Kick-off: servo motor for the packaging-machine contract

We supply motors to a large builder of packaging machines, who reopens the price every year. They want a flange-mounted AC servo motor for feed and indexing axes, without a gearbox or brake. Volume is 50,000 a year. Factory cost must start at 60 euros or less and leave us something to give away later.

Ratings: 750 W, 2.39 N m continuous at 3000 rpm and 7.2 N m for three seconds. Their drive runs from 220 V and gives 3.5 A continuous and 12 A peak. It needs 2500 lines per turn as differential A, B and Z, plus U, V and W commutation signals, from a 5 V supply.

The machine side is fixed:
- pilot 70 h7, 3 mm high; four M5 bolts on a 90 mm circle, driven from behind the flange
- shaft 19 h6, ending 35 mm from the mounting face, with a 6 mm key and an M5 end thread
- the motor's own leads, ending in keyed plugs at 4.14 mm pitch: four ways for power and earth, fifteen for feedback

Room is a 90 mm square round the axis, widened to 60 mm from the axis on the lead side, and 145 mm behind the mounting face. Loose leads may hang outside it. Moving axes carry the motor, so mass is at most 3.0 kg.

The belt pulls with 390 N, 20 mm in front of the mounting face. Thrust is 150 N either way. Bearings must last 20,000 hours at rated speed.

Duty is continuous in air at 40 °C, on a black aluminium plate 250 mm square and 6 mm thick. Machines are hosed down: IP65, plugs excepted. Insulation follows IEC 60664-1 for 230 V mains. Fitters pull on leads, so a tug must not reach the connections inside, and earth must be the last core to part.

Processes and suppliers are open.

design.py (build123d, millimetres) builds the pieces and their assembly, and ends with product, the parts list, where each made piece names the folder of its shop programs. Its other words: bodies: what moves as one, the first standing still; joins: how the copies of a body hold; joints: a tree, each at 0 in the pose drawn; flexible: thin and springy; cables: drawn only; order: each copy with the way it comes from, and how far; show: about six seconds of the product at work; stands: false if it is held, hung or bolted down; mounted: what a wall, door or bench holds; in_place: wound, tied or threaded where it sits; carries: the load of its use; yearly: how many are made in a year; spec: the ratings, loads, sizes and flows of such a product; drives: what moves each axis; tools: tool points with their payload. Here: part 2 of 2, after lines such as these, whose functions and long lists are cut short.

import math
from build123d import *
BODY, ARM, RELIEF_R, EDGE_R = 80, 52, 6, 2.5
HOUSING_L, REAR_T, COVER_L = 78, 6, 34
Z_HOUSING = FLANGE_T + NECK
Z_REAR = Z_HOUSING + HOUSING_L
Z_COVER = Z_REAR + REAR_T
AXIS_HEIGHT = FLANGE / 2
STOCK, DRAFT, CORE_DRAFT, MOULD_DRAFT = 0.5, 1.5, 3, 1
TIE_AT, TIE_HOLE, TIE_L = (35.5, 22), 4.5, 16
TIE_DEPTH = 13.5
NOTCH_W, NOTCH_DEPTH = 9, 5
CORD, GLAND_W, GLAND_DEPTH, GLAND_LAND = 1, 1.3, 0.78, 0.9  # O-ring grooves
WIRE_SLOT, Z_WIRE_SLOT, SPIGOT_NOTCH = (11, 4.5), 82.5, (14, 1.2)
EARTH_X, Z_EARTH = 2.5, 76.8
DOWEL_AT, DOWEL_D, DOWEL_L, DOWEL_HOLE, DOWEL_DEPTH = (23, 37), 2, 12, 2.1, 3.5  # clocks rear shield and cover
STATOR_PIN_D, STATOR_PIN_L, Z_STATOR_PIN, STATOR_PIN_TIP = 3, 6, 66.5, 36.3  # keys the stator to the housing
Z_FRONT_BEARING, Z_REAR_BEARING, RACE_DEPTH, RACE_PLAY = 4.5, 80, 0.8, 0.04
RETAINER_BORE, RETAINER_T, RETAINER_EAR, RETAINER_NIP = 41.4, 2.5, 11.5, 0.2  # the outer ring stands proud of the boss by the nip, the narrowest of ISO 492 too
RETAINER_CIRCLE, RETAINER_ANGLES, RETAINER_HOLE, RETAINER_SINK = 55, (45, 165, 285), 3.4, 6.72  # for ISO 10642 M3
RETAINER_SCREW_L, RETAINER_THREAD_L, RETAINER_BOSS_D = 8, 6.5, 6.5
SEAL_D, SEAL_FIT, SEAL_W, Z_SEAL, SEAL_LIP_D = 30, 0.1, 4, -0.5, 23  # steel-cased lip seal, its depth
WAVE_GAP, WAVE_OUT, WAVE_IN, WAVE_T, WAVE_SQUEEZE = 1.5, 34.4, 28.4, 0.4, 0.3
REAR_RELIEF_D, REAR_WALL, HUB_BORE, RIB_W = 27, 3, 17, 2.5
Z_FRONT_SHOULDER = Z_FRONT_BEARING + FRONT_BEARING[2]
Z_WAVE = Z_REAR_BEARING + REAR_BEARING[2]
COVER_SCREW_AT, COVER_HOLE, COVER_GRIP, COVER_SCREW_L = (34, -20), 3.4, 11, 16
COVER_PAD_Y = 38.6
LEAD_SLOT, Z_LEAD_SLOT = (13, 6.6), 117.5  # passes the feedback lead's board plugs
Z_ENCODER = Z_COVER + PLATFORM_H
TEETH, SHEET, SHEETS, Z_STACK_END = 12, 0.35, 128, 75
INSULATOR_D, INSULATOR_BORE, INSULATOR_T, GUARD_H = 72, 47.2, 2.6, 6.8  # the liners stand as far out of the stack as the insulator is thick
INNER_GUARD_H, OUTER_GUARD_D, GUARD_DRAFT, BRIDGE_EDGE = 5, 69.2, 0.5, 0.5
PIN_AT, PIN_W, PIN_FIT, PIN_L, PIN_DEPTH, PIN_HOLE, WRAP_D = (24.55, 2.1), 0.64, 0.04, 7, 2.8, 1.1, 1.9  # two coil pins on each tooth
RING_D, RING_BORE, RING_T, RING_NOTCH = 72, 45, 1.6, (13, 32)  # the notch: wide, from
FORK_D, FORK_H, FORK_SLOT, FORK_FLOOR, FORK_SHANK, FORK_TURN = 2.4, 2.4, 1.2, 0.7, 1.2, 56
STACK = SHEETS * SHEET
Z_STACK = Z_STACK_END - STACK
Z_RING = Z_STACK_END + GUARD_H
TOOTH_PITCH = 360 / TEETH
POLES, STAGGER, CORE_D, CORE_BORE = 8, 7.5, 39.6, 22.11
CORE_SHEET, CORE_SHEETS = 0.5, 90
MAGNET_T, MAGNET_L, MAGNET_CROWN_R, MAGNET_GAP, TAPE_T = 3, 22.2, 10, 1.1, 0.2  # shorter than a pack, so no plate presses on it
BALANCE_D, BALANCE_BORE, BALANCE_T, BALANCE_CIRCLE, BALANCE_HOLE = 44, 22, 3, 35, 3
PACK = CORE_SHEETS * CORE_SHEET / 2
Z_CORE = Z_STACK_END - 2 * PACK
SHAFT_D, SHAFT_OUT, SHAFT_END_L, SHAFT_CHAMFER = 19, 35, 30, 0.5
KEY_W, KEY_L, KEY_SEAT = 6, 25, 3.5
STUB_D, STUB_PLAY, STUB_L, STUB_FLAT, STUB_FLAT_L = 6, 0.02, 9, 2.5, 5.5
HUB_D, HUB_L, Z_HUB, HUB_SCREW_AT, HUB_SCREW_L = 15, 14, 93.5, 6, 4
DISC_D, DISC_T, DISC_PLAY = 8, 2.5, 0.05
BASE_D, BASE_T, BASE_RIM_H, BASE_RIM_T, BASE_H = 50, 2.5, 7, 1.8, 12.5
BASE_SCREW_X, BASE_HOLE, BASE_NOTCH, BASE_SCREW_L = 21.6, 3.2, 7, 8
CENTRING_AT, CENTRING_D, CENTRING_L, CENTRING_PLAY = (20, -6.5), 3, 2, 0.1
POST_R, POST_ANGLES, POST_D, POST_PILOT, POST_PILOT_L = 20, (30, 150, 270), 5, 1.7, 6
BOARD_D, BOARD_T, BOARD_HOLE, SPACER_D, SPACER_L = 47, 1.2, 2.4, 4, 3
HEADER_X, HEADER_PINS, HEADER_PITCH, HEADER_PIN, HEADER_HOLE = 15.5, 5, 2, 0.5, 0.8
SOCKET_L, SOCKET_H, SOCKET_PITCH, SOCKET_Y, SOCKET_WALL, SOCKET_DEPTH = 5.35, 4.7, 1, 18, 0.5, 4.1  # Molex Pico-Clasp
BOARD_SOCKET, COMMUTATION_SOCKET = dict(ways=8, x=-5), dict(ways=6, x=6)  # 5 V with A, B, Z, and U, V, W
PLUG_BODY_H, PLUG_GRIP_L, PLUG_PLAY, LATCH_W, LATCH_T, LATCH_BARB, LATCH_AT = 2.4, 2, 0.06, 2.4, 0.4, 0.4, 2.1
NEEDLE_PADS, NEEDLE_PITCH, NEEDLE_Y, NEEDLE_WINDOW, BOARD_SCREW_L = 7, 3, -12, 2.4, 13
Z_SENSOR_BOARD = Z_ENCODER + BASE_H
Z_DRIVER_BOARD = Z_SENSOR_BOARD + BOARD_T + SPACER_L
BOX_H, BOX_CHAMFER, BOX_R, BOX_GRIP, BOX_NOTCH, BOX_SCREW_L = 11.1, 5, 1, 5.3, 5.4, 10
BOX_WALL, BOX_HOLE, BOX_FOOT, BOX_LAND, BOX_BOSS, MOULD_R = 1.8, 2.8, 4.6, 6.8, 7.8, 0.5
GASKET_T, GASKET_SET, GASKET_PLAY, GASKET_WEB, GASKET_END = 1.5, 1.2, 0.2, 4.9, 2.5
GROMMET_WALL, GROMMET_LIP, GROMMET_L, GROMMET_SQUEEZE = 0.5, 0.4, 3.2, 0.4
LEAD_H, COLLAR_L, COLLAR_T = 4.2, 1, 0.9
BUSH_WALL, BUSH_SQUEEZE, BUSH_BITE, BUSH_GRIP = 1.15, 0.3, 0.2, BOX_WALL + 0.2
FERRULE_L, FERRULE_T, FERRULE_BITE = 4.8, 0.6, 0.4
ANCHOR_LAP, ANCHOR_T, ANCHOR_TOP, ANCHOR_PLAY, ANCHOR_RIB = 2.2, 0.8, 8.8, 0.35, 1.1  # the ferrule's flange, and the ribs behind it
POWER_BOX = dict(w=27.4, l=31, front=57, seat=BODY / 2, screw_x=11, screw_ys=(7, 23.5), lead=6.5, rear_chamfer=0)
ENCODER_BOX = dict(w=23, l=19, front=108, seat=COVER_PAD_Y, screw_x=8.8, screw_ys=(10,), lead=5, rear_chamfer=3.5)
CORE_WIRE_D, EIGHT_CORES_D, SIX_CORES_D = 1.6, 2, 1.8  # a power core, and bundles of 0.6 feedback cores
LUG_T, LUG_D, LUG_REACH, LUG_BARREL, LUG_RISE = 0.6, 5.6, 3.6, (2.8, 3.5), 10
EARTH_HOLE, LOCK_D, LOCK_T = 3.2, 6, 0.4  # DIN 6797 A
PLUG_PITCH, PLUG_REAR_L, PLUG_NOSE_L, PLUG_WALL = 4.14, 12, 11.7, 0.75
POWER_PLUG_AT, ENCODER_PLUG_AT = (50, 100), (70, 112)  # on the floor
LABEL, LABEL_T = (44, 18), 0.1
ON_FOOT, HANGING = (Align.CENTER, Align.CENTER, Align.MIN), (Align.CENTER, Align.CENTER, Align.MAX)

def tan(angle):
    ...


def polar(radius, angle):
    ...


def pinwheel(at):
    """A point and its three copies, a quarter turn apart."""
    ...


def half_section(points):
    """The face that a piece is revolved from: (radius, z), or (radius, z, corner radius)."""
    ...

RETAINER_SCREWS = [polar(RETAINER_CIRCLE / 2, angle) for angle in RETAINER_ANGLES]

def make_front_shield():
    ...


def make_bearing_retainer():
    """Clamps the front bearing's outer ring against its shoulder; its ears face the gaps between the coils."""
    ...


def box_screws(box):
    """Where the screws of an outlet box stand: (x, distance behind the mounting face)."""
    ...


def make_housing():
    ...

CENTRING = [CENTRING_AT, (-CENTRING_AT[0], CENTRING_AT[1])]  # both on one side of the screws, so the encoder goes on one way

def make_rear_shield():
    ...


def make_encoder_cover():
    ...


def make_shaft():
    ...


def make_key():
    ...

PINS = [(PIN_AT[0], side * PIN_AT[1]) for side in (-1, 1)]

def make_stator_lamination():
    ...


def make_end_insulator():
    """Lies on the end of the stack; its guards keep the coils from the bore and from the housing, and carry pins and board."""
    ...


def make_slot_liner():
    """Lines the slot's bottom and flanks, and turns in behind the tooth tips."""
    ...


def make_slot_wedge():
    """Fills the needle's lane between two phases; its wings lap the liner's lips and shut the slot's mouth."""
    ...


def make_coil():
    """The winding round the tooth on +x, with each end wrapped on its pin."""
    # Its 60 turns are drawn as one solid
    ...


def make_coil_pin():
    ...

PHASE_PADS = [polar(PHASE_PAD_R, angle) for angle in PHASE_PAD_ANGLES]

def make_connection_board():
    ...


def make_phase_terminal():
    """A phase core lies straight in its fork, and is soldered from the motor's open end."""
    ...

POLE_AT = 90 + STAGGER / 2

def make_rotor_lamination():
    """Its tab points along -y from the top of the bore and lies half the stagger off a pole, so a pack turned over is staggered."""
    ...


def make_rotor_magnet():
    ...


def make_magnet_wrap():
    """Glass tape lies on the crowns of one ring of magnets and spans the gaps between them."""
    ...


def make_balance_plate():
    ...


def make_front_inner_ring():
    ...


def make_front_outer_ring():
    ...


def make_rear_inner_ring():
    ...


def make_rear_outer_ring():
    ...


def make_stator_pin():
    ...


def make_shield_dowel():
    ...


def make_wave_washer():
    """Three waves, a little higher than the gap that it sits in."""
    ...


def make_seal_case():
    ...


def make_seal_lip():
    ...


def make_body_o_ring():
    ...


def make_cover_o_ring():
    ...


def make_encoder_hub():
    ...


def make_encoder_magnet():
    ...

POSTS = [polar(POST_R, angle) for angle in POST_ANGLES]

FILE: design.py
def make_encoder_base():
    lean = tan(MOULD_DRAFT)
    with BuildPart() as base:
        revolve(half_section([(HUB_BORE / 2, 0), (BASE_D / 2, 0), (BASE_D / 2 - BASE_RIM_H * lean, BASE_RIM_H),
                              (BASE_D / 2 - BASE_RIM_T, BASE_RIM_H), (BASE_D / 2 - BASE_RIM_T - BASE_RIM_H * lean, BASE_T, 0.8),
                              (HUB_BORE / 2 + BASE_T * lean, BASE_T)]), Axis.Z)
        # The rim is open at the two mounting screws
        with BuildSketch(Plane.XY.offset(BASE_T)):
            with GridLocations(BASE_D, 0, 2, 1):
                Rectangle(BASE_NOTCH + 2, BASE_NOTCH)
        extrude(amount=BASE_RIM_H, taper=-MOULD_DRAFT, mode=Mode.SUBTRACT)
        with GridLocations(2 * BASE_SCREW_X, 0, 2, 1):
            Cone(BASE_HOLE / 2, BASE_HOLE / 2 + BASE_T * lean, BASE_T, align=ON_FOOT, mode=Mode.SUBTRACT)
        # Posts for the boards, tied to the rim, and cored from both ends
        with BuildSketch(Plane.XY.offset(BASE_T)):
            with PolarLocations(POST_R + POST_D / 2, len(POSTS), POST_ANGLES[0]):
                Rectangle(POST_D / 2, 1.5)
        extrude(amount=BASE_RIM_H - BASE_T - 0.5, taper=MOULD_DRAFT)
        with Locations(*POSTS):
            Cone(POST_D / 2 + BASE_H * lean / 2, POST_D / 2, BASE_H, align=ON_FOOT)
            Cone(POST_PILOT / 2 + 0.4, POST_PILOT / 2 + 0.3, BASE_H - POST_PILOT_L, align=ON_FOOT, mode=Mode.SUBTRACT)
            with Locations((0, 0, BASE_H - POST_PILOT_L)):
                Cone(POST_PILOT / 2, POST_PILOT / 2 + 0.06, POST_PILOT_L, align=ON_FOOT, mode=Mode.SUBTRACT)
        with Locations(*CENTRING):
            peg = (CENTRING_D - CENTRING_PLAY) / 2
            Cone(peg - 0.1, peg, CENTRING_L - 0.3, align=HANGING)
    return base.part


def encoder_board():
    """A disc with notches that let a driver reach the mounting screws."""
    with BuildPart() as board:
        with BuildSketch():
            Circle(BOARD_D / 2)
            with GridLocations(2 * BASE_SCREW_X + BASE_NOTCH, 0, 2, 1):
                SlotCenterToCenter(BASE_NOTCH, BASE_NOTCH, mode=Mode.SUBTRACT)
            with Locations(*POSTS):
                Circle(BOARD_HOLE / 2, mode=Mode.SUBTRACT)
            with GridLocations(2 * HEADER_X, HEADER_PITCH, 2, HEADER_PINS):
                Circle(HEADER_HOLE / 2, mode=Mode.SUBTRACT)
        extrude(amount=BOARD_T)
    return board.part


def make_sensor_board():
    return encoder_board()


def make_driver_board():
    """Its window lets needles reach the sensor board's pads, to set the zero on the finished motor."""
    with BuildPart() as board:
        add(encoder_board())
        with BuildSketch():
            with Locations((0, NEEDLE_Y)):
                SlotCenterToCenter((NEEDLE_PADS - 1) * NEEDLE_PITCH, NEEDLE_WINDOW)
        extrude(amount=BOARD_T, mode=Mode.SUBTRACT)
    return board.part


def make_board_spacer():
    with BuildPart() as spacer:
        Cylinder(SPACER_D / 2, SPACER_L, align=ON_FOOT)
        Hole(BOARD_HOLE / 2)
    return spacer.part


def make_pin_header():
    with BuildPart() as header:
        Box(HEADER_PITCH, HEADER_PINS * HEADER_PITCH, HEADER_PITCH, align=ON_FOOT)
        with Locations((0, 0, SPACER_L / 2)):
            with GridLocations(0, HEADER_PITCH, 1, HEADER_PINS):
                Box(HEADER_PIN, HEADER_PIN, SPACER_L + 2 * BOARD_T + 1.6)
    return header.part


def socket(ways, **_):
    """Its mouth points to +y; the window in its roof takes the plug's latch."""
    w = (ways + 2) * SOCKET_PITCH
    with BuildPart() as shell:
        Box(w, SOCKET_L, SOCKET_H, align=ON_FOOT)
        with Locations((0, SOCKET_L - SOCKET_DEPTH, SOCKET_WALL)):
            Box(w - 2 * SOCKET_WALL, SOCKET_L, SOCKET_H - 2 * SOCKET_WALL, align=ON_FOOT, mode=Mode.SUBTRACT)
        with Locations((0, LATCH_AT + PLUG_PLAY, SOCKET_H)):
            Box(LATCH_W + 0.2, 1.4, 2 * SOCKET_WALL, align=(Align.CENTER, Align.MAX, Align.MAX), mode=Mode.SUBTRACT)
    return shell.part


def latched_plug(ways, **_):
    w, nose, tail, top = (ways + 2) * SOCKET_PITCH, SOCKET_L / 2 - SOCKET_DEPTH, SOCKET_L / 2 + PLUG_GRIP_L, SOCKET_H - SOCKET_WALL - PLUG_PLAY
    with BuildPart() as housing:
        with Locations((0, nose, SOCKET_WALL)):
            Box(w - 2 * SOCKET_WALL - PLUG_PLAY, SOCKET_DEPTH, PLUG_BODY_H, align=(Align.CENTER, Align.MIN, Align.MIN))
        with Locations((0, tail, SOCKET_WALL)):
            Box(w, PLUG_GRIP_L, PLUG_BODY_H, align=(Align.CENTER, Align.MAX, Align.MIN))
        with BuildSketch(Plane.YZ):
            Polygon((nose, PLUG_BODY_H), (nose + LATCH_T, PLUG_BODY_H), (nose + LATCH_T, top - LATCH_T), (tail, top - LATCH_T), (tail, top),
                    (LATCH_AT, top), (LATCH_AT, top + LATCH_BARB), (LATCH_AT - 1.2, top), (nose, top), align=None)
        extrude(amount=LATCH_W / 2, both=True)
    return housing.part


def make_board_socket():
    return socket(**BOARD_SOCKET)


def make_board_plug():
    return latched_plug(**BOARD_SOCKET)


def make_commutation_socket():
    return socket(**COMMUTATION_SOCKET)


def make_commutation_plug():
    return latched_plug(**COMMUTATION_SOCKET)


def gable(w, height, slope, length):
    """A prism along y whose top edges are chamfered."""
    with BuildSketch(Plane.XZ.offset(1)) as end:
        Polygon((-w / 2 - 1, -1), (w / 2 + 1, -1), (w / 2 + 1, height - slope - 1), (w / 2 - slope, height), (slope - w / 2, height),
                (-w / 2 - 1, height - slope - 1), align=None)
    return Solid.extrude(end.sketch.face(), (0, length + 2, 0))


def arch(lead, more=0):
    """The outline of a cable bush, and of its notch in the box's front wall."""
    r = lead / 2 + BUSH_WALL + more
    with BuildSketch(Plane.XZ) as outline:
        Trapezoid(2 * r + 2 * LEAD_H * tan(3), LEAD_H, 87, align=(Align.CENTER, Align.MIN))
        with Locations((0, LEAD_H)):
            Circle(r)
        split(bisect_by=Plane.XZ, keep=Keep.BOTTOM)
    return outline.sketch


def box_room(w, l, screw_x, screw_ys, rear_chamfer, lead, **_):
    """The inside of an outlet box."""
    with BuildPart() as room:
        with BuildSketch():
            with Locations((0, l / 2)):
                RectangleRounded(w - 2 * BOX_WALL, l - 2 * BOX_WALL, 0.8)
        extrude(amount=BOX_H - BOX_WALL, taper=MOULD_DRAFT)
        add(gable(w - 2 * BOX_WALL, BOX_H - BOX_WALL, BOX_CHAMFER - 0.6 * BOX_WALL, l), mode=Mode.INTERSECT)
        if rear_chamfer:
            split(bisect_by=Plane((0, l - rear_chamfer - 0.4 * BOX_WALL, BOX_H - BOX_WALL), z_dir=(0, BOX_CHAMFER, rear_chamfer)), keep=Keep.BOTTOM)
        fillet(room.edges().filter_by(lambda e: min((e @ 0).Z, (e @ 1).Z) > 1), MOULD_R)
        # A slim boss under each screw, and a wall round its notch above
        for foot, width in ((0, BOX_LAND), (BOX_GRIP - BOX_WALL, BOX_BOSS)):
            with BuildSketch(Plane.XY.offset(foot)):
                with Locations(*[(side * (screw_x + width / 2), y) for y in screw_ys for side in (-1, 1)]):
                    SlotCenterToCenter(width, width)
            extrude(amount=BOX_H, taper=-MOULD_DRAFT, mode=Mode.SUBTRACT)
        # Two ribs shut the ferrule's flange in behind the front wall
        with BuildSketch():
            with Locations(*[(side * (lead / 2 + 2 * FERRULE_T + w / 2), BUSH_GRIP + ANCHOR_T + ANCHOR_PLAY + ANCHOR_RIB / 2) for side in (-1, 1)]):
                SlotOverall(w, ANCHOR_RIB)
        extrude(amount=BOX_H, taper=-MOULD_DRAFT, mode=Mode.SUBTRACT)
    return room.part


def box_skin(w, l, screw_x, screw_ys, rear_chamfer, **_):
    """The solid outside of an outlet box, with its screw notches open to the sides."""
    with BuildPart() as skin:
        with BuildSketch():
            with Locations((0, l / 2)):
                RectangleRounded(w, l, BOX_R)
        extrude(amount=BOX_H, taper=MOULD_DRAFT)
        add(gable(w, BOX_H, BOX_CHAMFER, l), mode=Mode.INTERSECT)
        if rear_chamfer:
            split(bisect_by=Plane((0, l - rear_chamfer, BOX_H), z_dir=(0, BOX_CHAMFER, rear_chamfer)), keep=Keep.BOTTOM)
        with BuildSketch(Plane.XY.offset(BOX_GRIP)):
            with Locations(*[(side * (screw_x + BOX_NOTCH / 2), y) for y in screw_ys for side in (-1, 1)]):
                SlotCenterToCenter(BOX_NOTCH, BOX_NOTCH)
        extrude(amount=BOX_H, taper=-MOULD_DRAFT, mode=Mode.SUBTRACT)
    return skin.part


def outlet_box(box):
    with BuildPart() as shell:
        add(box_skin(**box))
        add(box_room(**box), mode=Mode.SUBTRACT)
        extrude(arch(box["lead"]), amount=-(BOX_WALL + 0.5), mode=Mode.SUBTRACT)
        with Locations(*[(x, z - box["front"]) for x, z in box_screws(box)]):
            # A foot round each screw stands on the metal and sets the gasket's squeeze
            Cone(BOX_FOOT / 2 - GASKET_SET * tan(2), BOX_FOOT / 2, GASKET_SET, align=HANGING)
            with Locations((0, 0, BOX_GRIP)):
                length = BOX_GRIP + GASKET_SET
                Cone(BOX_HOLE / 2 + length * tan(MOULD_DRAFT), BOX_HOLE / 2, length, align=HANGING, mode=Mode.SUBTRACT)
    return shell.part


def make_power_box():
    return outlet_box(POWER_BOX)


def make_encoder_box():
    return outlet_box(ENCODER_BOX)


def gasket(w, l, screw_x, screw_ys, **_):
    with BuildPart() as sheet:
        with BuildSketch():
            with Locations((0, l / 2)):
                RectangleRounded(w, l, BOX_R)
                RectangleRounded(2 * (screw_x - GASKET_WEB), l - 2 * GASKET_END, BOX_R, mode=Mode.SUBTRACT)
            with Locations(*[(side * (screw_x + BOX_FOOT), y) for y in screw_ys for side in (-1, 1)]):
                SlotCenterToCenter(2 * BOX_FOOT, BOX_FOOT + GASKET_PLAY, mode=Mode.SUBTRACT)
        extrude(amount=GASKET_T)
    return sheet.part


def make_power_gasket():
    return gasket(**POWER_BOX)


def make_encoder_gasket():
    return gasket(**ENCODER_BOX)


def grommet(length, width):
    """Lines a wire slot; its lip lies on the metal."""
    with BuildPart() as rubber:
        for more, height in ((GROMMET_SQUEEZE, -GROMMET_L), (2 * GROMMET_LIP, GROMMET_LIP)):
            with BuildSketch():
                SlotOverall(length + more, width + more)
                SlotOverall(length - 2 * GROMMET_WALL, width - 2 * GROMMET_WALL, mode=Mode.SUBTRACT)
            extrude(amount=height)
    return rubber.part


def make_grommet():
    return grommet(*WIRE_SLOT)


def make_encoder_grommet():
    return grommet(*LEAD_SLOT)


def bush(lead):
    """Tight on the jacket, and squeezed by the box; it is kept between its collar before the wall and the ferrule behind it."""
    with BuildPart() as rubber:
        extrude(arch(lead, BUSH_SQUEEZE), amount=-BUSH_GRIP)
        extrude(arch(lead, COLLAR_T), amount=COLLAR_L)
        with BuildSketch(Plane.XZ):
            with Locations((0, LEAD_H)):
                Circle((lead - BUSH_BITE) / 2)
        extrude(amount=2 * BUSH_GRIP, both=True, mode=Mode.SUBTRACT)
    return rubber.part


def make_power_bush():
    return bush(POWER_BOX["lead"])


def make_encoder_bush():
    return bush(ENCODER_BOX["lead"])


def ferrule(lead):
    """Crimped on the jacket. Its flange, wider than the notch, takes a pull on the box's wall, a push on its ribs and a twist on its roof."""
    with BuildPart() as ring:
        with BuildSketch(Plane.XZ.offset(-BUSH_GRIP)):
            with Locations((0, ANCHOR_TOP)):
                RectangleRounded(lead + 2 * (BUSH_WALL + ANCHOR_LAP), ANCHOR_TOP - GASKET_T + GASKET_SET, 0.5, align=(Align.CENTER, Align.MAX))
        extrude(amount=-ANCHOR_T)
        with Locations(Plane.XZ.offset(-BUSH_GRIP)), Locations((0, LEAD_H)):
            Cylinder(lead / 2 + FERRULE_T, FERRULE_L, align=HANGING)
            Hole((lead - FERRULE_BITE) / 2)
    return ring.part


def make_power_ferrule():
    return ferrule(POWER_BOX["lead"])


def make_encoder_ferrule():
    return ferrule(ENCODER_BOX["lead"])


def make_earth_washer():
    """Its teeth bite through the paint and lock the lug."""
    with BuildPart() as washer:
        with BuildSketch():
            Circle(LOCK_D / 2)
            Circle(EARTH_HOLE / 2, mode=Mode.SUBTRACT)
            with PolarLocations(LOCK_D / 2, 6, 30):
                Rectangle(1.4, 1, mode=Mode.SUBTRACT)
        extrude(amount=LOCK_T)
    return washer.part


LUG_MOUTH = Pos(0, -LUG_REACH, LUG_BARREL[0] / 2) * Rot(90 - LUG_RISE, 0, 0)


def make_earth_lug():
    with BuildPart() as lug:
        with BuildSketch():
            Circle(LUG_D / 2)
            Rectangle(LUG_BARREL[0] - 0.4, LUG_REACH + 0.6, align=(Align.CENTER, Align.MAX))
            Circle(EARTH_HOLE / 2, mode=Mode.SUBTRACT)
        extrude(amount=LUG_T)
        with Locations(LUG_MOUTH):
            Cylinder(LUG_BARREL[0] / 2, LUG_BARREL[1], align=ON_FOOT)
            Cylinder(CORE_WIRE_D / 2 + 0.1, LUG_BARREL[1], align=ON_FOOT, mode=Mode.SUBTRACT)
    return lug.part


def plug(columns, rows):
    """Contact towers point along +y; the latch on top keys the plug."""
    w, h = columns * PLUG_PITCH + 2 * PLUG_WALL, rows * PLUG_PITCH + 2 * PLUG_WALL
    with BuildPart() as housing:
        Box(w, PLUG_REAR_L, h, align=(Align.CENTER, Align.MIN, Align.MIN))
        with BuildSketch(Plane.XZ.offset(-PLUG_REAR_L)):
            with Locations((0, h / 2)), GridLocations(PLUG_PITCH, PLUG_PITCH, columns, rows):
                RectangleRounded(PLUG_PITCH - 0.5, PLUG_PITCH - 0.5, 0.5)
        extrude(amount=-PLUG_NOSE_L)
        with BuildSketch(Plane.XZ):
            with Locations((0, h / 2)), GridLocations(PLUG_PITCH, PLUG_PITCH, columns, rows):
                Circle(1.2)
        extrude(amount=-(PLUG_REAR_L + PLUG_NOSE_L), mode=Mode.SUBTRACT)
        with BuildSketch(Plane.YZ):
            Polygon((2, h + 2), (8, h + 2), (8, h), (10.5, h), (10.5, h + 2), (17, h + 2), (17, h + 1), (19.5, h + 2.2), (19.5, h + 3), (2, h + 3), align=None)
        extrude(amount=1.7, both=True)
    return housing.part


def make_power_plug():
    return plug(2, 2)


def make_encoder_plug():
    return plug(5, 3)


def make_rating_plate():
    with BuildPart() as label:
        with BuildSketch():
            RectangleRounded(*LABEL, 1.5)
        extrude(amount=LABEL_T)
    return label.part


def screw(d, length, head_d, head_h, key=0, point=0.12):
    """A cap screw with a hexagon socket, or without a key size a pan head with a cross recess."""
    tip = [(d / 2, point * d - length), (d / 2 - min(point, 0.4) * d, -length)]
    head = [(head_d / 2 - d / 10, head_h), (head_d / 2, head_h - d / 10)] if key else [(head_d * 0.28, head_h), (head_d / 2, head_h * 0.45)]
    with BuildPart() as part:
        revolve(half_section([(0, head_h), *head, (head_d / 2, 0), (d / 2, 0), *tip, (0, -length)]), Axis.Z)
        with BuildSketch(Plane.XY.offset(head_h)):
            if key:
                RegularPolygon(key / 2, 6, major_radius=False)
            else:
                Rectangle(d, d / 5)
                Rectangle(d / 5, d)
        extrude(amount=-head_h * 0.55, mode=Mode.SUBTRACT)
    return part.part


def make_tie_screw():
    return screw(4, TIE_L, 7, 4, 3)


def make_cover_screw():
    return screw(3, COVER_SCREW_L, 5.5, 3, 2.5)


def make_box_screw():
    return screw(2.5, BOX_SCREW_L, 5, 2.1)


def make_encoder_screw():
    return screw(3, BASE_SCREW_L, 5.6, 2.4)


def make_earth_screw():
    return screw(3, 4, 5.6, 2.4)


def make_board_screw():
    return screw(2.2, BOARD_SCREW_L, 4.2, 1.83, point=0.8)


def make_retainer_screw():
    head = (RETAINER_SINK - 3) / 2
    with BuildPart() as countersunk:
        revolve(half_section([(0, 0), (RETAINER_SINK / 2, 0), (3 / 2, -head), (3 / 2, 0.3 - RETAINER_SCREW_L), (3 / 2 - 0.3, -RETAINER_SCREW_L),
                              (0, -RETAINER_SCREW_L)]), Axis.Z)
        with BuildSketch():
            RegularPolygon(2 / 2, 6, major_radius=False)
        extrude(amount=-1.3, mode=Mode.SUBTRACT)
    return countersunk.part


def make_hub_screw():
    with BuildPart() as grub:
        Cylinder(3 / 2, HUB_SCREW_L, align=HANGING)
        chamfer(grub.edges().sort_by(Axis.Z)[0], 0.36)
        with BuildSketch():
            RegularPolygon(1.5 / 2, 6, major_radius=False)
        extrude(amount=-1.56, mode=Mode.SUBTRACT)
    return grub.part


MOTOR = Location(Plane((0, 0, AXIS_HEIGHT), x_dir=(-1, 0, 0), z_dir=(0, 1, 0)))
OVER = Rot(0, 180, 0)
EARTH_SPOT = Pos(-EARTH_X, Z_EARTH, AXIS_HEIGHT + BODY / 2) * Rot(0, 0, 90)


def at(z, x=0, y=0, turn=0):
    """A place in the motor: so far behind the mounting face, off the axis by x and y as seen from the rear."""
    return MOTOR * Pos(x, y, z) * Rot(0, 0, turn)


def on_top(box, up=0):
    return Pos(0, box["front"], AXIS_HEIGHT + box["seat"] + up)


def box_screw_places(box):
    return [Pos(x, y, AXIS_HEIGHT + box["seat"] + GASKET_SET + BOX_GRIP) for x, y in box_screws(box)]


if __name__ == "__main__":
    stator_lamination, rotor_lamination, insulator = make_stator_lamination(), make_rotor_lamination(), make_end_insulator()
    liner, coil, magnet, wrap, balance_plate = make_slot_liner(), make_coil(), make_rotor_magnet(), make_magnet_wrap(), make_balance_plate()
    tie_screw, cover_screw, box_screw = make_tie_screw(), make_cover_screw(), make_box_screw()
    encoder_screw, board_screw, spacer, header, body_o_ring = make_encoder_screw(), make_board_screw(), make_board_spacer(), make_pin_header(), make_body_o_ring()
    wedge, coil_pin, terminal, retainer_screw = make_slot_wedge(), make_coil_pin(), make_phase_terminal(), make_retainer_screw()
    gland = GLAND_LAND + GLAND_W / 2
    rings = [(Z_CORE, POLE_AT), (Z_CORE + PACK, POLE_AT - STAGGER)]
    assembly = Compound(children=[
        at(Z_HOUSING) * make_housing(),  # Housing-1
        at(0) * make_front_shield(),  # Front shield-1
        at(Z_REAR) * make_rear_shield(),  # Rear shield-1
        at(Z_COVER) * make_encoder_cover(),  # Encoder cover-1
        *[at(NOTCH_DEPTH, x, y) * OVER * tie_screw for x, y in pinwheel(TIE_AT)],  # Tie screw
        *[at(Z_COVER, x, y) * tie_screw for x, y in pinwheel(TIE_AT)],  # Tie screw
        *[at(Z_COVER + COVER_GRIP, x, y) * cover_screw for x, y in pinwheel(COVER_SCREW_AT)],  # Cover screw
        at(Z_REAR + (REAR_T - DOWEL_L) / 2, *DOWEL_AT) * make_shield_dowel(),  # Shield dowel-1
        at(Z_STATOR_PIN, y=STATOR_PIN_TIP) * Rot(-90, 0, 0) * make_stator_pin(),  # Stator pin-1
        at(Z_HOUSING + gland) * body_o_ring,  # Body O-ring-1
        at(Z_REAR - gland) * body_o_ring,  # Body O-ring-2
        at(Z_COVER + gland) * make_cover_o_ring(),  # Cover O-ring-1
        *[at(Z_STACK + k * SHEET) * stator_lamination for k in range(SHEETS)],  # Stator lamination
        at(Z_STACK) * OVER * insulator,  # End insulator-1
        at(Z_STACK_END) * insulator,  # End insulator-2
        *[at(Z_STACK - INSULATOR_T, turn=(k + 0.5) * TOOTH_PITCH) * liner for k in range(TEETH)],  # Slot liner
        *[at(Z_STACK + STACK / 2, turn=k * TOOTH_PITCH) * coil for k in range(TEETH)],  # Coil
        *[at(Z_STACK - INSULATOR_T, turn=(k + 0.5) * TOOTH_PITCH) * wedge for k in range(TEETH)],  # Slot wedge
        *[at(Z_STACK_END + INNER_GUARD_H - PIN_DEPTH, turn=k * TOOTH_PITCH) * Pos(x, y) * coil_pin for k in range(TEETH) for x, y in PINS],  # Coil pin
        at(Z_RING) * make_connection_board(),  # Connection board-1
        *[at(Z_RING + RING_T, x, y, side * FORK_TURN) * terminal for (x, y), side in zip(PHASE_PADS, (1, 0, -1))],  # Phase terminal
        at(0) * make_shaft(),  # Shaft-1
        at(-SHAFT_OUT, y=SHAFT_D / 2 - KEY_SEAT) * make_key(),  # Key-1
        *[at(Z_CORE + k * CORE_SHEET) * rotor_lamination for k in range(CORE_SHEETS // 2)],  # Rotor lamination
        *[at(Z_CORE + PACK + (k + 1) * CORE_SHEET) * OVER * rotor_lamination for k in range(CORE_SHEETS // 2)],  # Rotor lamination
        *[at(z + (PACK - MAGNET_L) / 2, turn=first + k * 360 / POLES) * magnet for z, first in rings for k in range(POLES)],  # Rotor magnet
        *[at(z, turn=first) * wrap for z, first in rings],  # Magnet wrap
        at(Z_CORE) * OVER * balance_plate,  # Balance plate-1
        at(Z_STACK_END + BALANCE_T) * OVER * balance_plate,  # Balance plate-2
        at(Z_FRONT_BEARING) * make_front_inner_ring(),  # Front inner ring-1
        at(Z_FRONT_BEARING) * make_front_outer_ring(),  # Front outer ring-1
        at(Z_REAR_BEARING) * make_rear_inner_ring(),  # Rear inner ring-1
        at(Z_REAR_BEARING) * make_rear_outer_ring(),  # Rear outer ring-1
        at(Z_FRONT_SHOULDER) * make_bearing_retainer(),  # Bearing retainer-1
        *[at(Z_FRONT_SHOULDER + RETAINER_T, x, y) * retainer_screw for x, y in RETAINER_SCREWS],  # Retainer screw
        at(Z_WAVE - WAVE_SQUEEZE / 2) * make_wave_washer(),  # Wave washer-1
        at(Z_SEAL) * make_seal_case(),  # Seal case-1
        at(Z_SEAL) * make_seal_lip(),  # Seal lip-1
        at(Z_HUB) * make_encoder_hub(),  # Encoder hub-1
        at(Z_HUB + HUB_L - DISC_T) * make_encoder_magnet(),  # Encoder magnet-1
        at(Z_HUB + HUB_SCREW_AT, y=STUB_FLAT + HUB_SCREW_L) * Rot(-90, 0, 0) * make_hub_screw(),  # Hub screw-1
        at(Z_ENCODER) * make_encoder_base(),  # Encoder base-1
        *[at(Z_ENCODER + BASE_T, side * BASE_SCREW_X) * encoder_screw for side in (-1, 1)],  # Encoder screw
        at(Z_SENSOR_BOARD) * make_sensor_board(),  # Sensor board-1
        *[at(Z_SENSOR_BOARD + BOARD_T, x, y) * spacer for x, y in POSTS],  # Board spacer
        *[at(Z_SENSOR_BOARD + BOARD_T, side * HEADER_X) * header for side in (-1, 1)],  # Pin header
        at(Z_DRIVER_BOARD) * make_driver_board(),  # Driver board-1
        *[at(Z_DRIVER_BOARD + BOARD_T, x, y) * board_screw for x, y in POSTS],  # Board screw
        at(Z_DRIVER_BOARD + BOARD_T, BOARD_SOCKET["x"], SOCKET_Y) * make_board_socket(),  # Board socket-1
        at(Z_DRIVER_BOARD + BOARD_T, BOARD_SOCKET["x"], SOCKET_Y) * make_board_plug(),  # Board plug-1
        at(Z_DRIVER_BOARD + BOARD_T, COMMUTATION_SOCKET["x"], SOCKET_Y) * make_commutation_socket(),  # Commutation socket-1
        at(Z_DRIVER_BOARD + BOARD_T, COMMUTATION_SOCKET["x"], SOCKET_Y) * make_commutation_plug(),  # Commutation plug-1
        EARTH_SPOT * make_earth_washer(),  # Earth washer-1
        EARTH_SPOT * Pos(0, 0, LOCK_T) * make_earth_lug(),  # Earth lug-1
        EARTH_SPOT * Pos(0, 0, LOCK_T + LUG_T) * make_earth_screw(),  # Earth screw-1
        Pos(0, Z_WIRE_SLOT, AXIS_HEIGHT + BODY / 2) * make_grommet(),  # Grommet-1
        Pos(0, Z_LEAD_SLOT, AXIS_HEIGHT + COVER_PAD_Y) * Rot(0, 0, 90) * make_encoder_grommet(),  # Encoder grommet-1
        on_top(POWER_BOX) * make_power_gasket(),  # Power gasket-1
        on_top(POWER_BOX, GASKET_SET) * make_power_bush(),  # Power bush-1
        on_top(POWER_BOX, GASKET_SET) * make_power_ferrule(),  # Power ferrule-1
        on_top(POWER_BOX, GASKET_SET) * make_power_box(),  # Power box-1
        on_top(ENCODER_BOX) * make_encoder_gasket(),  # Encoder gasket-1
        on_top(ENCODER_BOX, GASKET_SET) * make_encoder_bush(),  # Encoder bush-1
        on_top(ENCODER_BOX, GASKET_SET) * make_encoder_ferrule(),  # Encoder ferrule-1
        on_top(ENCODER_BOX, GASKET_SET) * make_encoder_box(),  # Encoder box-1
        *[place * box_screw for place in box_screw_places(POWER_BOX) + box_screw_places(ENCODER_BOX)],  # Box screw
        Pos(*POWER_PLUG_AT) * make_power_plug(),  # Power plug-1
        Pos(*ENCODER_PLUG_AT) * make_encoder_plug(),  # Encoder plug-1
        at(Z_HOUSING + HOUSING_L / 2, -BODY / 2) * Rot(0, -90, 0) * make_rating_plate(),  # Rating plate-1
    ])

def copies(name, count, first=1):
    return [f"{name}-{k}" for k in range(first, first + count)]


def tapped(d, pitch, start, end):
    return {"male": False, "d": d, "pitch": pitch, "from": list(start), "to": list(end)}


def way(*points, d, finish="black rubber"):
    """A cable through (place, direction) pairs; all of them are fixed to the frame."""
    return {"d": d, "finish": finish, "through": [["frame", list(place), list(direction)] for place, direction in points]}


FRONT, REAR, UP, DOWN = (0, -1, 0), (0, 1, 0), (0, 0, 1), (0, 0, -1)
STATOR_SHEETS, ROTOR_SHEETS = copies("Stator lamination", SHEETS), copies("Rotor lamination", CORE_SHEETS)
COILS, LINERS, MAGNETS = copies("Coil", TEETH), copies("Slot liner", TEETH), copies("Rotor magnet", 2 * POLES)
WEDGES, COIL_PINS, TERMINALS = copies("Slot wedge", TEETH), copies("Coil pin", 2 * TEETH), copies("Phase terminal", 3)
ROTOR_PACKS = {"front pack": ROTOR_SHEETS[:CORE_SHEETS // 2], "rear pack": ROTOR_SHEETS[CORE_SHEETS // 2:]}

POWER_LEAD_Z = AXIS_HEIGHT + POWER_BOX["seat"] + GASKET_SET + LEAD_H
ENCODER_LEAD_Z = AXIS_HEIGHT + ENCODER_BOX["seat"] + GASKET_SET + LEAD_H
POWER_JACKET_END, ENCODER_JACKET_END = (box["front"] + BUSH_GRIP + FERRULE_L for box in (POWER_BOX, ENCODER_BOX))
POWER_PLUG_Z, ENCODER_PLUG_Z = PLUG_PITCH + PLUG_WALL, 1.5 * PLUG_PITCH + PLUG_WALL
PLUG_TAILS, LOOP_TURN, LOOP_W, LOOP_Y, FEEDBACK_DROP = 12, 6, 16, 122.5, 121.3
LEAD_DROP, CONDUCTOR_D = 83.4, 1.1

# Both leads swing over the top and down the far side: (place, direction)
POWER_ROUTE = [((6, 40.5, 88.5), (0.65, -0.7, 0.35)), ((20.5, 31, 89), (0.85, -0.45, -0.35)), ((34, 27, 78.5), (0.75, -0.05, -0.65)),
               ((56.5, 30.5, 52), (0.35, 0.15, -0.95)), ((58, 39.5, 18), (-0.2, 0.55, -0.8)), ((51, 70, 5), (-0.1, 1, 0))]
ENCODER_ROUTE = [((6, 93.5, 87.5), (0.73, -0.57, 0.37)), ((21, 89, 90.5), (1, -0.15, -0.15)), ((35.5, 84, 87), (0.85, -0.5, -0.25)),
                 ((46, 73, 82.5), (0.5, -0.8, -0.35)), ((58.5, 48.5, 67), (0.35, -0.65, -0.65)), ((65, 37.5, 38.5), (0.05, 0, -1)),
                 ((67.5, 50, 10.5), (0.1, 0.8, -0.6)), ((69.5, 80, 3.5), (0.05, 1, 0.05))]


def phase_core(side, pad, colour):
    """From the jacket's end, over the earth screw, down through the slot and straight into its terminal's fork."""
    top, (down, out) = AXIS_HEIGHT + BODY / 2, polar(1, side * FORK_TURN)
    fork = (-pad[0] - out * FORK_D / 2, Z_RING + RING_T + FORK_FLOOR + CONDUCTOR_D / 2, AXIS_HEIGHT + pad[1] + down * FORK_D / 2)
    return way(((side * 1.6, POWER_JACKET_END, POWER_LEAD_Z + (0.2 if side else 1.6)), REAR),
               ((side * 2.2, LEAD_DROP - 5.6, top + 5.6), REAR),
               ((side * 2.8, LEAD_DROP, top), DOWN),
               ((side * 2.8, LEAD_DROP, top - GROMMET_L), DOWN),
               (fork, (out, 0, -down)), d=CORE_WIRE_D, finish=colour)


def earth_core():
    """Swings aside in three quarter turns and into its lug: with 7 of slack, against 4 in the phases, it is the last core to go taut."""
    mouth = (EARTH_SPOT * Pos(0, 0, LOCK_T) * LUG_MOUTH * Pos(0, 0, LUG_BARREL[1])).position
    bend = (Z_EARTH - POWER_JACKET_END) / 3
    return way(((0, POWER_JACKET_END, POWER_LEAD_Z - 1.6), REAR),
               ((bend, POWER_JACKET_END + bend, mouth.Z + 0.8), (1, 0, -0.1)),
               ((2 * bend, POWER_JACKET_END + 2 * bend, mouth.Z + 0.6), REAR),
               (tuple(mouth), (-1, 0, -tan(LUG_RISE))), d=CORE_WIRE_D, finish="green plastic")


def feedback_cores(x, d, colour):
    """From the jacket's end, down through the cover, round a service loop that lets the cover stand off for plugging, and into a board plug."""
    side, pin, across = math.copysign(1, -x), abs(x), EIGHT_CORES_D / 2
    plug_y, plug_z = Z_DRIVER_BOARD + BOARD_T + SOCKET_WALL + PLUG_BODY_H / 2, AXIS_HEIGHT + SOCKET_Y + SOCKET_L / 2 + PLUG_GRIP_L
    turn_z, outer = AXIS_HEIGHT + LOOP_TURN, across + LOOP_W
    return way(((side * across, ENCODER_JACKET_END, ENCODER_LEAD_Z), REAR),
               ((side * across, FEEDBACK_DROP, ENCODER_LEAD_Z + ENCODER_JACKET_END - FEEDBACK_DROP), DOWN),
               ((side * across, LOOP_Y, plug_z), DOWN), ((side * across, LOOP_Y, turn_z), DOWN),
               ((side * (across + outer) / 2, LOOP_Y, turn_z - LOOP_W / 2), (side, 0, 0)),
               ((side * outer, LOOP_Y, turn_z), UP), ((side * outer, LOOP_Y, plug_z), UP),
               ((side * (outer + pin) / 2, (LOOP_Y + plug_y) / 2, plug_z + math.hypot(outer - pin, LOOP_Y - plug_y) / 2), (side * (pin - outer), plug_y - LOOP_Y, 0)),
               ((side * pin, plug_y, plug_z), DOWN), d=d, finish=colour)


def stacked(sheets):
    """The steps in which the die stacks a pack."""
    return [{"put": sheets[:1]}, *[{"put": [sheet], "from": REAR, "travel": 2} for sheet in sheets[1:]]]


def plug_core(across, up, colour):
    x, y = POWER_PLUG_AT
    return way(((x + across * 1.2, y - PLUG_TAILS, POWER_PLUG_Z + up * 1.2), REAR),
               ((x + across * PLUG_PITCH / 2, y + 1, POWER_PLUG_Z + up * PLUG_PITCH / 2), REAR), d=CORE_WIRE_D, finish=colour)


product = {
    "name": "AC servo motor, 80 mm flange, 750 W",
    "yearly": 50000,
    "pieces": {
        "Housing": {"folder": "housing", "material": "aluminium 6061-T6", "finish": "black paint", "threads": [
            *[tapped(4, 0.7, (x, y, end), (x, y, abs(end - TIE_DEPTH))) for x, y in pinwheel(TIE_AT) for end in (0, HOUSING_L)]]},
        # Black all over but for the mounting face and the seats, which are turned bright after painting
        "Front shield": {"folder": "front_shield", "material": "aluminium A380", "finish": "aluminium", "inside": "black paint"},
        "Bearing retainer": {"folder": "bearing_retainer", "material": "steel DC01", "finish": "zinc steel"},
        "Rear shield": {"folder": "rear_shield", "material": "aluminium A380", "finish": "black paint"},
        "Encoder cover": {"folder": "encoder_cover", "material": "aluminium A380", "finish": "black paint"},
        "Shaft": {"folder": "shaft", "material": "alloy steel 42CrMo4", "finish": "steel"},
        "Stator lamination": {"folder": "stator_lamination", "material": "electrical steel M270-35A", "finish": "steel"},
        # The rotor's flux is steady, so it is punched from thicker strip than the stator, in a die of its own
        "Rotor lamination": {"folder": "rotor_lamination", "material": "electrical steel M400-50A", "finish": "steel"},
        "End insulator": {"folder": "end_insulator", "material": "PBT-GF30 V0", "finish": "black plastic"},
        "Slot liner": {"folder": "slot_liner", "material": "card", "finish": "#efe6c8 plastic"},
        "Slot wedge": {"folder": "slot_wedge", "material": "card", "finish": "#efe6c8 plastic"},
        "Connection board": {"folder": "connection_board", "material": "FR4", "finish": "green plastic"},
        "Balance plate": {"folder": "balance_plate", "material": "brass C260", "finish": "brass"},
        "Encoder hub": {"folder": "encoder_hub", "material": "aluminium 6061-T6", "finish": "aluminium"},
        "Encoder base": {"folder": "encoder_base", "material": "PBT-GF30", "finish": "black plastic"},
        "Sensor board": {"folder": "sensor_board", "material": "FR4", "finish": "green plastic"},
        "Driver board": {"folder": "driver_board", "material": "FR4", "finish": "green plastic"},
        "Power box": {"folder": "power_box", "material": "PA6-GF30 V0", "finish": "black plastic"},
        "Encoder box": {"folder": "encoder_box", "material": "PA6-GF30 V0", "finish": "black plastic"},
        "Power gasket": {"folder": "power_gasket", "material": "rubber NBR", "finish": "black rubber"},
        "Encoder gasket": {"folder": "encoder_gasket", "material": "rubber NBR", "finish": "black rubber"},
        "Power bush": {"folder": "power_bush", "material": "rubber NBR", "finish": "black rubber"},
        "Encoder bush": {"folder": "encoder_bush", "material": "rubber NBR", "finish": "black rubber"},
        "Rating plate": {"folder": "rating_plate", "material": "PET", "finish": "silver plastic"},
        "Coil": {"bought": "enamelled copper winding wire 0.63 mm, class F, 60 turns, 3 A", "material": "copper", "finish": "copper", "grams": 21},
        "Coil pin": {"bought": "square terminal pin 0.64 x 7, tinned, 3 A", "material": "brass", "finish": "tin", "grams": 0.02},
        "Phase terminal": {"bought": "forked solder terminal 2.4 x 2.4 for 0.75 mm2, tinned", "material": "brass", "finish": "tin", "grams": 0.06},
        "Rotor magnet": {"bought": "NdFeB N45UH arc magnet 15 x 3 x 22.2, nickel plated", "material": "NdFeB", "finish": "nickel", "grams": 6},
        "Magnet wrap": {"bought": "resin-bonded glass banding tape 0.2 mm", "material": "glass fibre", "finish": "#c9b98a plastic", "grams": 1.2},
        "Key": {"bought": "parallel key DIN 6885 C 6 x 6 x 25", "material": "steel C45", "finish": "steel", "grams": 7},
        # Both bearings are 2RZ C3: non-contact seals, wide internal clearance for the pressed inner rings, polyurea grease for 150 C
        "Front inner ring": {"bought": "BEARING 6204"},
        "Front outer ring": {"bought": "BEARING 6204"},
        "Rear inner ring": {"bought": "BEARING 6202"},
        "Rear outer ring": {"bought": "BEARING 6202"},
        "Stator pin": {"bought": f"ISO2338 {STATOR_PIN_D}x{STATOR_PIN_L}"},
        "Shield dowel": {"bought": f"ISO2338 {DOWEL_D}x{DOWEL_L}"},
        "Wave washer": {"bought": "wave spring washer 34.4 x 28.4 x 0.4, free height 3, for bearing 6202", "material": "spring steel",
                        "finish": "blackened steel", "grams": 1, "flexible": True},
        "Seal case": {"bought": "steel-cased shaft seal 20 x 30 x 4 FKM", "material": "steel DC01", "finish": "steel", "grams": 2.5},
        "Seal lip": {"bought": "steel-cased shaft seal 20 x 30 x 4 FKM", "material": "rubber FKM", "finish": "black rubber", "grams": 0.9},
        "Body O-ring": {"bought": "ORING 73x1"},
        "Cover O-ring": {"bought": "ORING 70x1"},
        "Encoder magnet": {"bought": "MAGNET 8x2.5"},  # magnetised across its diameter, good for 150 C
        "Board spacer": {"bought": "spacer 4 x 2.4 x 3, nylon", "material": "PA6", "finish": "white plastic", "grams": 0.03},
        "Pin header": {"bought": "pin header 1 x 5, pitch 2, 2 A", "material": "brass", "finish": "black plastic", "grams": 0.2},
        "Board socket": {"bought": "socket Molex Pico-Clasp 202396-0807, 8 ways, 1 A, 105 C", "material": "PA6", "finish": "#e8e0c8 plastic", "grams": 0.25},
        "Board plug": {"bought": "keyed latching plug Molex Pico-Clasp 501939-0800, 8 ways, 1 A, 105 C", "material": "PBT", "finish": "white plastic", "grams": 0.15},
        "Commutation socket": {"bought": "socket Molex Pico-Clasp 202396-0607, 6 ways, 1 A, 105 C", "material": "PA6", "finish": "#e8e0c8 plastic", "grams": 0.2},
        "Commutation plug": {"bought": "keyed latching plug Molex Pico-Clasp 501939-0600, 6 ways, 1 A, 105 C", "material": "PBT", "finish": "white plastic", "grams": 0.12},
        "Grommet": {"bought": "oblong top-hat grommet NBR for a slot 11 x 4.5", "material": "rubber NBR", "finish": "black rubber", "grams": 0.1},
        "Encoder grommet": {"bought": "oblong top-hat grommet NBR for a slot 13 x 6.6", "material": "rubber NBR", "finish": "black rubber", "grams": 0.1},
        "Power ferrule": {"bought": "crimp ferrule with a square flange, for a 6.5 jacket", "material": "brass", "finish": "brass", "grams": 1.1},
        "Encoder ferrule": {"bought": "crimp ferrule with a square flange, for a 5 jacket", "material": "brass", "finish": "brass", "grams": 1},
        "Earth washer": {"bought": "toothed lock washer DIN 6797 A 3.2", "material": "spring steel", "finish": "zinc steel", "grams": 0.05},
        "Earth lug": {"bought": "crimp ring terminal M3 for 0.75 mm2", "material": "copper", "finish": "tin", "grams": 0.2},
        "Power plug": {"bought": "keyed plug AMP 172167-1, 4 ways, 600 V 9 A", "material": "PA6", "finish": "white plastic", "grams": 3},
        "Encoder plug": {"bought": "keyed plug AMP 172171-1, 15 ways", "material": "PA6", "finish": "white plastic", "grams": 8},
        "Tie screw": {"bought": f"ISO4762 M4x{TIE_L}", "finish": "blackened steel"},
        "Cover screw": {"bought": f"ISO4762 M3x{COVER_SCREW_L}", "finish": "blackened steel"},
        "Box screw": {"bought": f"ISO7045 M2.5x{BOX_SCREW_L}", "finish": "blackened steel"},
        "Encoder screw": {"bought": f"ISO7045 M3x{BASE_SCREW_L}"},
        "Earth screw": {"bought": "ISO7045 M3x4"},
        "Board screw": {"bought": f"TAPPING 2.2x{BOARD_SCREW_L}"},
        "Retainer screw": {"bought": f"ISO10642 M3x{RETAINER_SCREW_L}"},
        "Hub screw": {"bought": f"ISO4026 M3x{HUB_SCREW_L}"},
    },
    "bodies": {
        "frame": ["Housing-1"],
        "rotor": ["Shaft-1", "Key-1", *ROTOR_SHEETS, *MAGNETS, *copies("Magnet wrap", 2), *copies("Balance plate", 2),
                  "Front inner ring-1", "Rear inner ring-1", "Encoder hub-1", "Encoder magnet-1", "Hub screw-1"],
    },
    "joins": [
        *[[a, b, "glue"] for a, b in zip(STATOR_SHEETS, STATOR_SHEETS[1:])],
        *[[sheet, "Housing-1", "press"] for sheet in STATOR_SHEETS],
        ["End insulator-1", STATOR_SHEETS[0], "glue"], ["End insulator-2", STATOR_SHEETS[-1], "glue"],
        *[[coil, liner, "glue"] for coil, liner in zip(COILS, LINERS)],
        *[[coil, "End insulator-2", "glue"] for coil in COILS],
        *[[coil, wedge, "glue"] for coil, wedge in zip(COILS, WEDGES)],
        *[[pin, "End insulator-2", "press"] for pin in COIL_PINS],
        *[[pin, COILS[k // 2], "solder"] for k, pin in enumerate(COIL_PINS)],
        *[[copy, "Connection board-1", "solder"] for copy in COIL_PINS + TERMINALS],
        ["Connection board-1", "End insulator-2", "glue"],
        ["Stator pin-1", "Housing-1", "press"], ["Shield dowel-1", "Rear shield-1", "press"],
        # The rotor's sheets are interlocked, keyed by their tabs, bonded, and shut in between the balance plates
        *[[a, b, "glue"] for a, b in zip(ROTOR_SHEETS, ROTOR_SHEETS[1:])],
        *[[sheet, "Shaft-1", "glue"] for sheet in ROTOR_SHEETS],
        *[[magnet, ROTOR_SHEETS[CORE_SHEETS // 4 + k // POLES * CORE_SHEETS // 2], "glue"] for k, magnet in enumerate(MAGNETS)],
        *[[magnet, f"Magnet wrap-{1 + k // POLES}", "glue"] for k, magnet in enumerate(MAGNETS)],
        *[[copy, "Shaft-1", "press"] for copy in ("Balance plate-1", "Balance plate-2", "Front inner ring-1", "Rear inner ring-1", "Key-1")],
        ["Seal case-1", "Front shield-1", "press"],
        ["Encoder magnet-1", "Encoder hub-1", "glue"],
        *[[header, board, "solder"] for header in copies("Pin header", 2) for board in ("Sensor board-1", "Driver board-1")],
        ["Board socket-1", "Driver board-1", "solder"], ["Commutation socket-1", "Driver board-1", "solder"],
        ["Board plug-1", "Board socket-1", "snap"], ["Commutation plug-1", "Commutation socket-1", "snap"],
        ["Grommet-1", "Housing-1", "press"], ["Encoder grommet-1", "Encoder cover-1", "press"],
        # Thread locker holds the set screw at speed and seals the housing's four through holes.
        ["Hub screw-1", "Encoder hub-1", "glue"], *[[copy, "Housing-1", "glue"] for copy in copies("Box screw", 4)],
        ["Rating plate-1", "Housing-1", "glue"],
    ],
    "joints": [{"name": "shaft", "type": "hinge", "on": "frame", "moves": "rotor", "at": [0, 0, AXIS_HEIGHT], "axis": list(FRONT)}],
    # 0.8 N m/A with the magnets at 90 C: about 3 A rated, 10 A for three seconds; 146 V at 3000 rpm; 1.7 ohm a phase cold.
    # The rated point loses 96 W. On a black plate of 250 x 250 x 6 in air of 40 C the frame reaches about 99 C and the class F winding 120 C.
    "drives": [{"joint": "shaft", "by": ["Coil-1", "Rotor magnet-1"], "rated": 2.39, "peak": 7.2, "speed": 18000, "brake": False}],
    "tools": [{"on": "Shaft-1", "at": [0, SHAFT_END_L / 2 - SHAFT_OUT, AXIS_HEIGHT], "payload_kg": 40}],
    # Rails, both from the servo drive in its cabinet, which also has the mains fuse, the overload trip and the stop circuit:
    #   U, V, W: three phases switched from a 325 V bus, 3 A rated, 10 A peak. Power plug, power lead (4 x 0.75 mm2, cores for 150 C),
    #     three phase cores, forked terminals, connection board, pins, four coils in series for each phase, star point on the board.
    #   Earth: power plug, the lead's fourth core with its slack, ring lug, toothed washer, its own screw in the housing.
    #   5 V, 0.2 A: encoder plug, feedback lead, board plug and socket, driver board, pin headers, sensor board.
    #     A, B, Z (2500 lines) return the same way as RS-422 pairs, and U, V, W by the commutation plug. There is no brake and no fan.
    #     The lead has 7 pairs of AWG 30, 0.6 over each core: 3.3 laid up, 3.8 over one common screen, 5 over the jacket.
    "cables": [
        way(((0, POWER_JACKET_END, POWER_LEAD_Z), FRONT), ((0, POWER_BOX["front"] - COLLAR_L / 2, POWER_LEAD_Z), FRONT), *POWER_ROUTE,
            ((POWER_PLUG_AT[0], POWER_PLUG_AT[1] - PLUG_TAILS, POWER_PLUG_Z), REAR), d=POWER_BOX["lead"]),
        *[phase_core(*core) for core in zip((-1, 0, 1), PHASE_PADS, ("red plastic", "blue plastic", "black plastic"))],
        earth_core(),
        plug_core(-1, 1, "red plastic"), plug_core(1, 1, "blue plastic"), plug_core(-1, -1, "black plastic"), plug_core(1, -1, "green plastic"),
        way(((0, ENCODER_JACKET_END, ENCODER_LEAD_Z), FRONT), ((0, ENCODER_BOX["front"] - COLLAR_L / 2, ENCODER_LEAD_Z), FRONT), *ENCODER_ROUTE,
            ((*ENCODER_PLUG_AT, ENCODER_PLUG_Z), REAR), d=ENCODER_BOX["lead"]),
        # The cores of each board plug are drawn as one bundle
        feedback_cores(BOARD_SOCKET["x"], EIGHT_CORES_D, "grey plastic"),
        feedback_cores(COMMUTATION_SOCKET["x"], SIX_CORES_D, "white plastic"),
    ],
    "order": [
        # The three packs leave their dies stacked and interlocked, and are handled whole
        {"group": "stator pack", "steps": stacked(STATOR_SHEETS)},
        *[{"group": name, "steps": stacked(sheets)} for name, sheets in ROTOR_PACKS.items()],
        {"group": "pinned insulator", "steps": [
            {"put": ["End insulator-2"]},
            {"put": COIL_PINS, "from": REAR, "travel": 6}]},
        {"group": "connection ring", "steps": [
            {"put": ["Connection board-1"]},
            {"put": TERMINALS, "from": REAR, "travel": 5}]},
        {"group": "stator", "steps": [
            {"put": ["@stator pack"]},
            {"put": ["End insulator-1"], "from": FRONT, "travel": 10},
            {"put": LINERS, "from": REAR, "travel": 55},
            {"put": ["@pinned insulator"], "from": REAR, "travel": 10},
            {"put": COILS, "in_place": "wound"},
            {"put": WEDGES, "from": FRONT, "travel": 60},
            {"put": ["@connection ring"], "from": REAR, "travel": 10}]},
        {"group": "rotor", "steps": [
            {"put": ["Shaft-1"]},
            {"put": ["Balance plate-1"], "from": REAR, "travel": 80},  # warmed to 250 C, so that it passes over the core's seat
            {"put": ["@front pack"], "from": REAR, "travel": 75},
            {"put": ["@rear pack"], "from": REAR, "travel": 55},
            *[{"put": [magnet], "from": [-polar(1, a)[0], 0, polar(1, a)[1]], "travel": 10}
              for magnet, a in zip(MAGNETS, (POLE_AT - STAGGER * ring + k * 360 / POLES for ring in (0, 1) for k in range(POLES)))],
            {"put": ["Balance plate-2"], "from": REAR, "travel": 30},
            {"put": ["Magnet wrap-1"], "in_place": "wound"},
            {"put": ["Magnet wrap-2"], "in_place": "wound"},
            {"put": ["Rear inner ring-1", "Rear outer ring-1"], "from": REAR, "travel": 25}]},
        {"group": "drive end", "steps": [
            {"put": ["Front shield-1"]},
            {"put": ["Front inner ring-1", "Front outer ring-1"], "from": REAR, "travel": 20},
            {"put": ["Bearing retainer-1"], "from": REAR, "travel": 6},
            {"put": copies("Retainer screw", 3), "from": REAR, "travel": 12},
            {"put": ["Body O-ring-1"], "from": REAR, "travel": 15},
            {"put": ["@rotor"], "from": REAR, "travel": 60}]},
        {"group": "rear end", "steps": [
            {"put": ["Rear shield-1"]},
            {"put": ["Shield dowel-1"], "from": REAR, "travel": 14},
            {"put": ["Wave washer-1"], "from": FRONT, "travel": 15},
            {"put": ["Body O-ring-2"], "from": FRONT, "travel": 10},
            {"put": ["Cover O-ring-1"], "from": REAR, "travel": 5}]},
        {"group": "hub", "steps": [
            {"put": ["Encoder hub-1"]},
            {"put": ["Encoder magnet-1"], "from": REAR, "travel": 5}]},
        {"group": "encoder", "steps": [
            {"put": ["Encoder base-1"]},
            {"put": ["Sensor board-1"], "from": REAR, "travel": 10},
            {"put": copies("Pin header", 2), "from": REAR, "travel": 5},
            {"put": copies("Board spacer", 3), "from": REAR, "travel": 5},
            {"put": ["Driver board-1"], "from": REAR, "travel": 5},
            {"put": ["Board socket-1", "Commutation socket-1"], "from": REAR, "travel": 5},
            {"put": copies("Board screw", 3), "from": REAR, "travel": 18}]},
        {"group": "cover", "steps": [
            {"put": ["Encoder cover-1"]},
            {"put": ["Encoder grommet-1"], "from": UP, "travel": 10}]},
        # Each lead comes finished and tested, with its bush and ferrule on the jacket
        *[{"group": f"{lead} lead", "steps": [{"put": [f"{lead} bush-1"]}, {"put": [f"{lead} ferrule-1"], "from": REAR, "travel": 6}]} for lead in ("Power", "Encoder")],
        {"put": ["Housing-1"]},
        {"put": ["Stator pin-1"], "from": UP, "travel": 10},
        {"put": ["@stator"], "from": FRONT, "travel": 75},
        {"put": ["@drive end"], "from": FRONT, "travel": 95},
        {"put": copies("Tie screw", 4), "from": FRONT, "travel": 25},
        {"put": ["Grommet-1"], "from": UP, "travel": 10},
        {"put": ["Earth washer-1"], "from": UP, "travel": 10},
        {"put": ["Earth lug-1"], "from": UP, "travel": 10},
        {"put": ["Earth screw-1"], "from": UP, "travel": 10},
        {"put": ["Power gasket-1"], "from": UP, "travel": 10},
        {"put": ["@Power lead"], "from": UP, "travel": 10},  # its phase cores are laid in their forks, soldered and varnished
        {"put": ["Power box-1"], "from": UP, "travel": 15},
        {"put": copies("Box screw", 4), "from": UP, "travel": 20},
        {"put": ["@rear end"], "from": REAR, "travel": 25},
        {"put": copies("Tie screw", 4, 5), "from": REAR, "travel": 25},
        {"put": ["@hub"], "from": REAR, "travel": 12},
        {"put": ["Hub screw-1"], "from": UP, "travel": 10},
        {"put": ["@encoder"], "from": REAR, "travel": 15},
        {"put": copies("Encoder screw", 2), "from": REAR, "travel": 30},
        # Both plugs first pass through gasket and cover: 10 x 4.1 at most, in a clear slot of 12 x 5.6
        {"put": ["Board plug-1", "Commutation plug-1"], "from": UP, "travel": 8},
        {"put": ["@cover"], "from": REAR, "travel": 30},
        {"put": copies("Cover screw", 4), "from": REAR, "travel": 42},
        {"put": ["Encoder gasket-1"], "from": UP, "travel": 10},
        {"put": ["@Encoder lead"], "from": UP, "travel": 10},
        {"put": ["Encoder box-1"], "from": UP, "travel": 15},
        {"put": copies("Box screw", 2, 5), "from": UP, "travel": 20},
        {"put": ["Seal case-1", "Seal lip-1"], "from": FRONT, "travel": 42},
        {"put": ["Key-1"], "from": UP, "travel": 10},
        {"put": ["Rating plate-1"], "from": (1, 0, 0), "travel": 5},
        {"put": ["Power plug-1", "Encoder plug-1"], "from": REAR, "travel": 30},
    ],
    "show": [
        {"move": {"shaft": 90}, "seconds": 0.6}, {"move": {"shaft": 180}, "seconds": 0.6}, {"move": {"shaft": 360}, "seconds": 0.8},
        {"move": {"shaft": 1440}, "seconds": 2, "steady": True}, {"move": {"shaft": 0}, "seconds": 2},
    ],
    "carries": [{"on": ["Shaft-1"], "newtons": 390}],
    "stands": False,
    "mounted": ["Front shield-1"],
    "spec": {
        "grams": 2700,
        "volts": 220, "watts": 750, "ip": 65,  # the two plugs are not sealed, and the volts are those of the drive's supply
        "mates": [["Front shield-1", "PCD 90"], ["Shaft-1", "M5"]],
        "loads": [{"joint": "shaft", "newton_metres": 7.2}, {"on": "Shaft-1", "newtons": 150, "way": REAR, "at": [0, -SHAFT_OUT, AXIS_HEIGHT]}],
    },
}
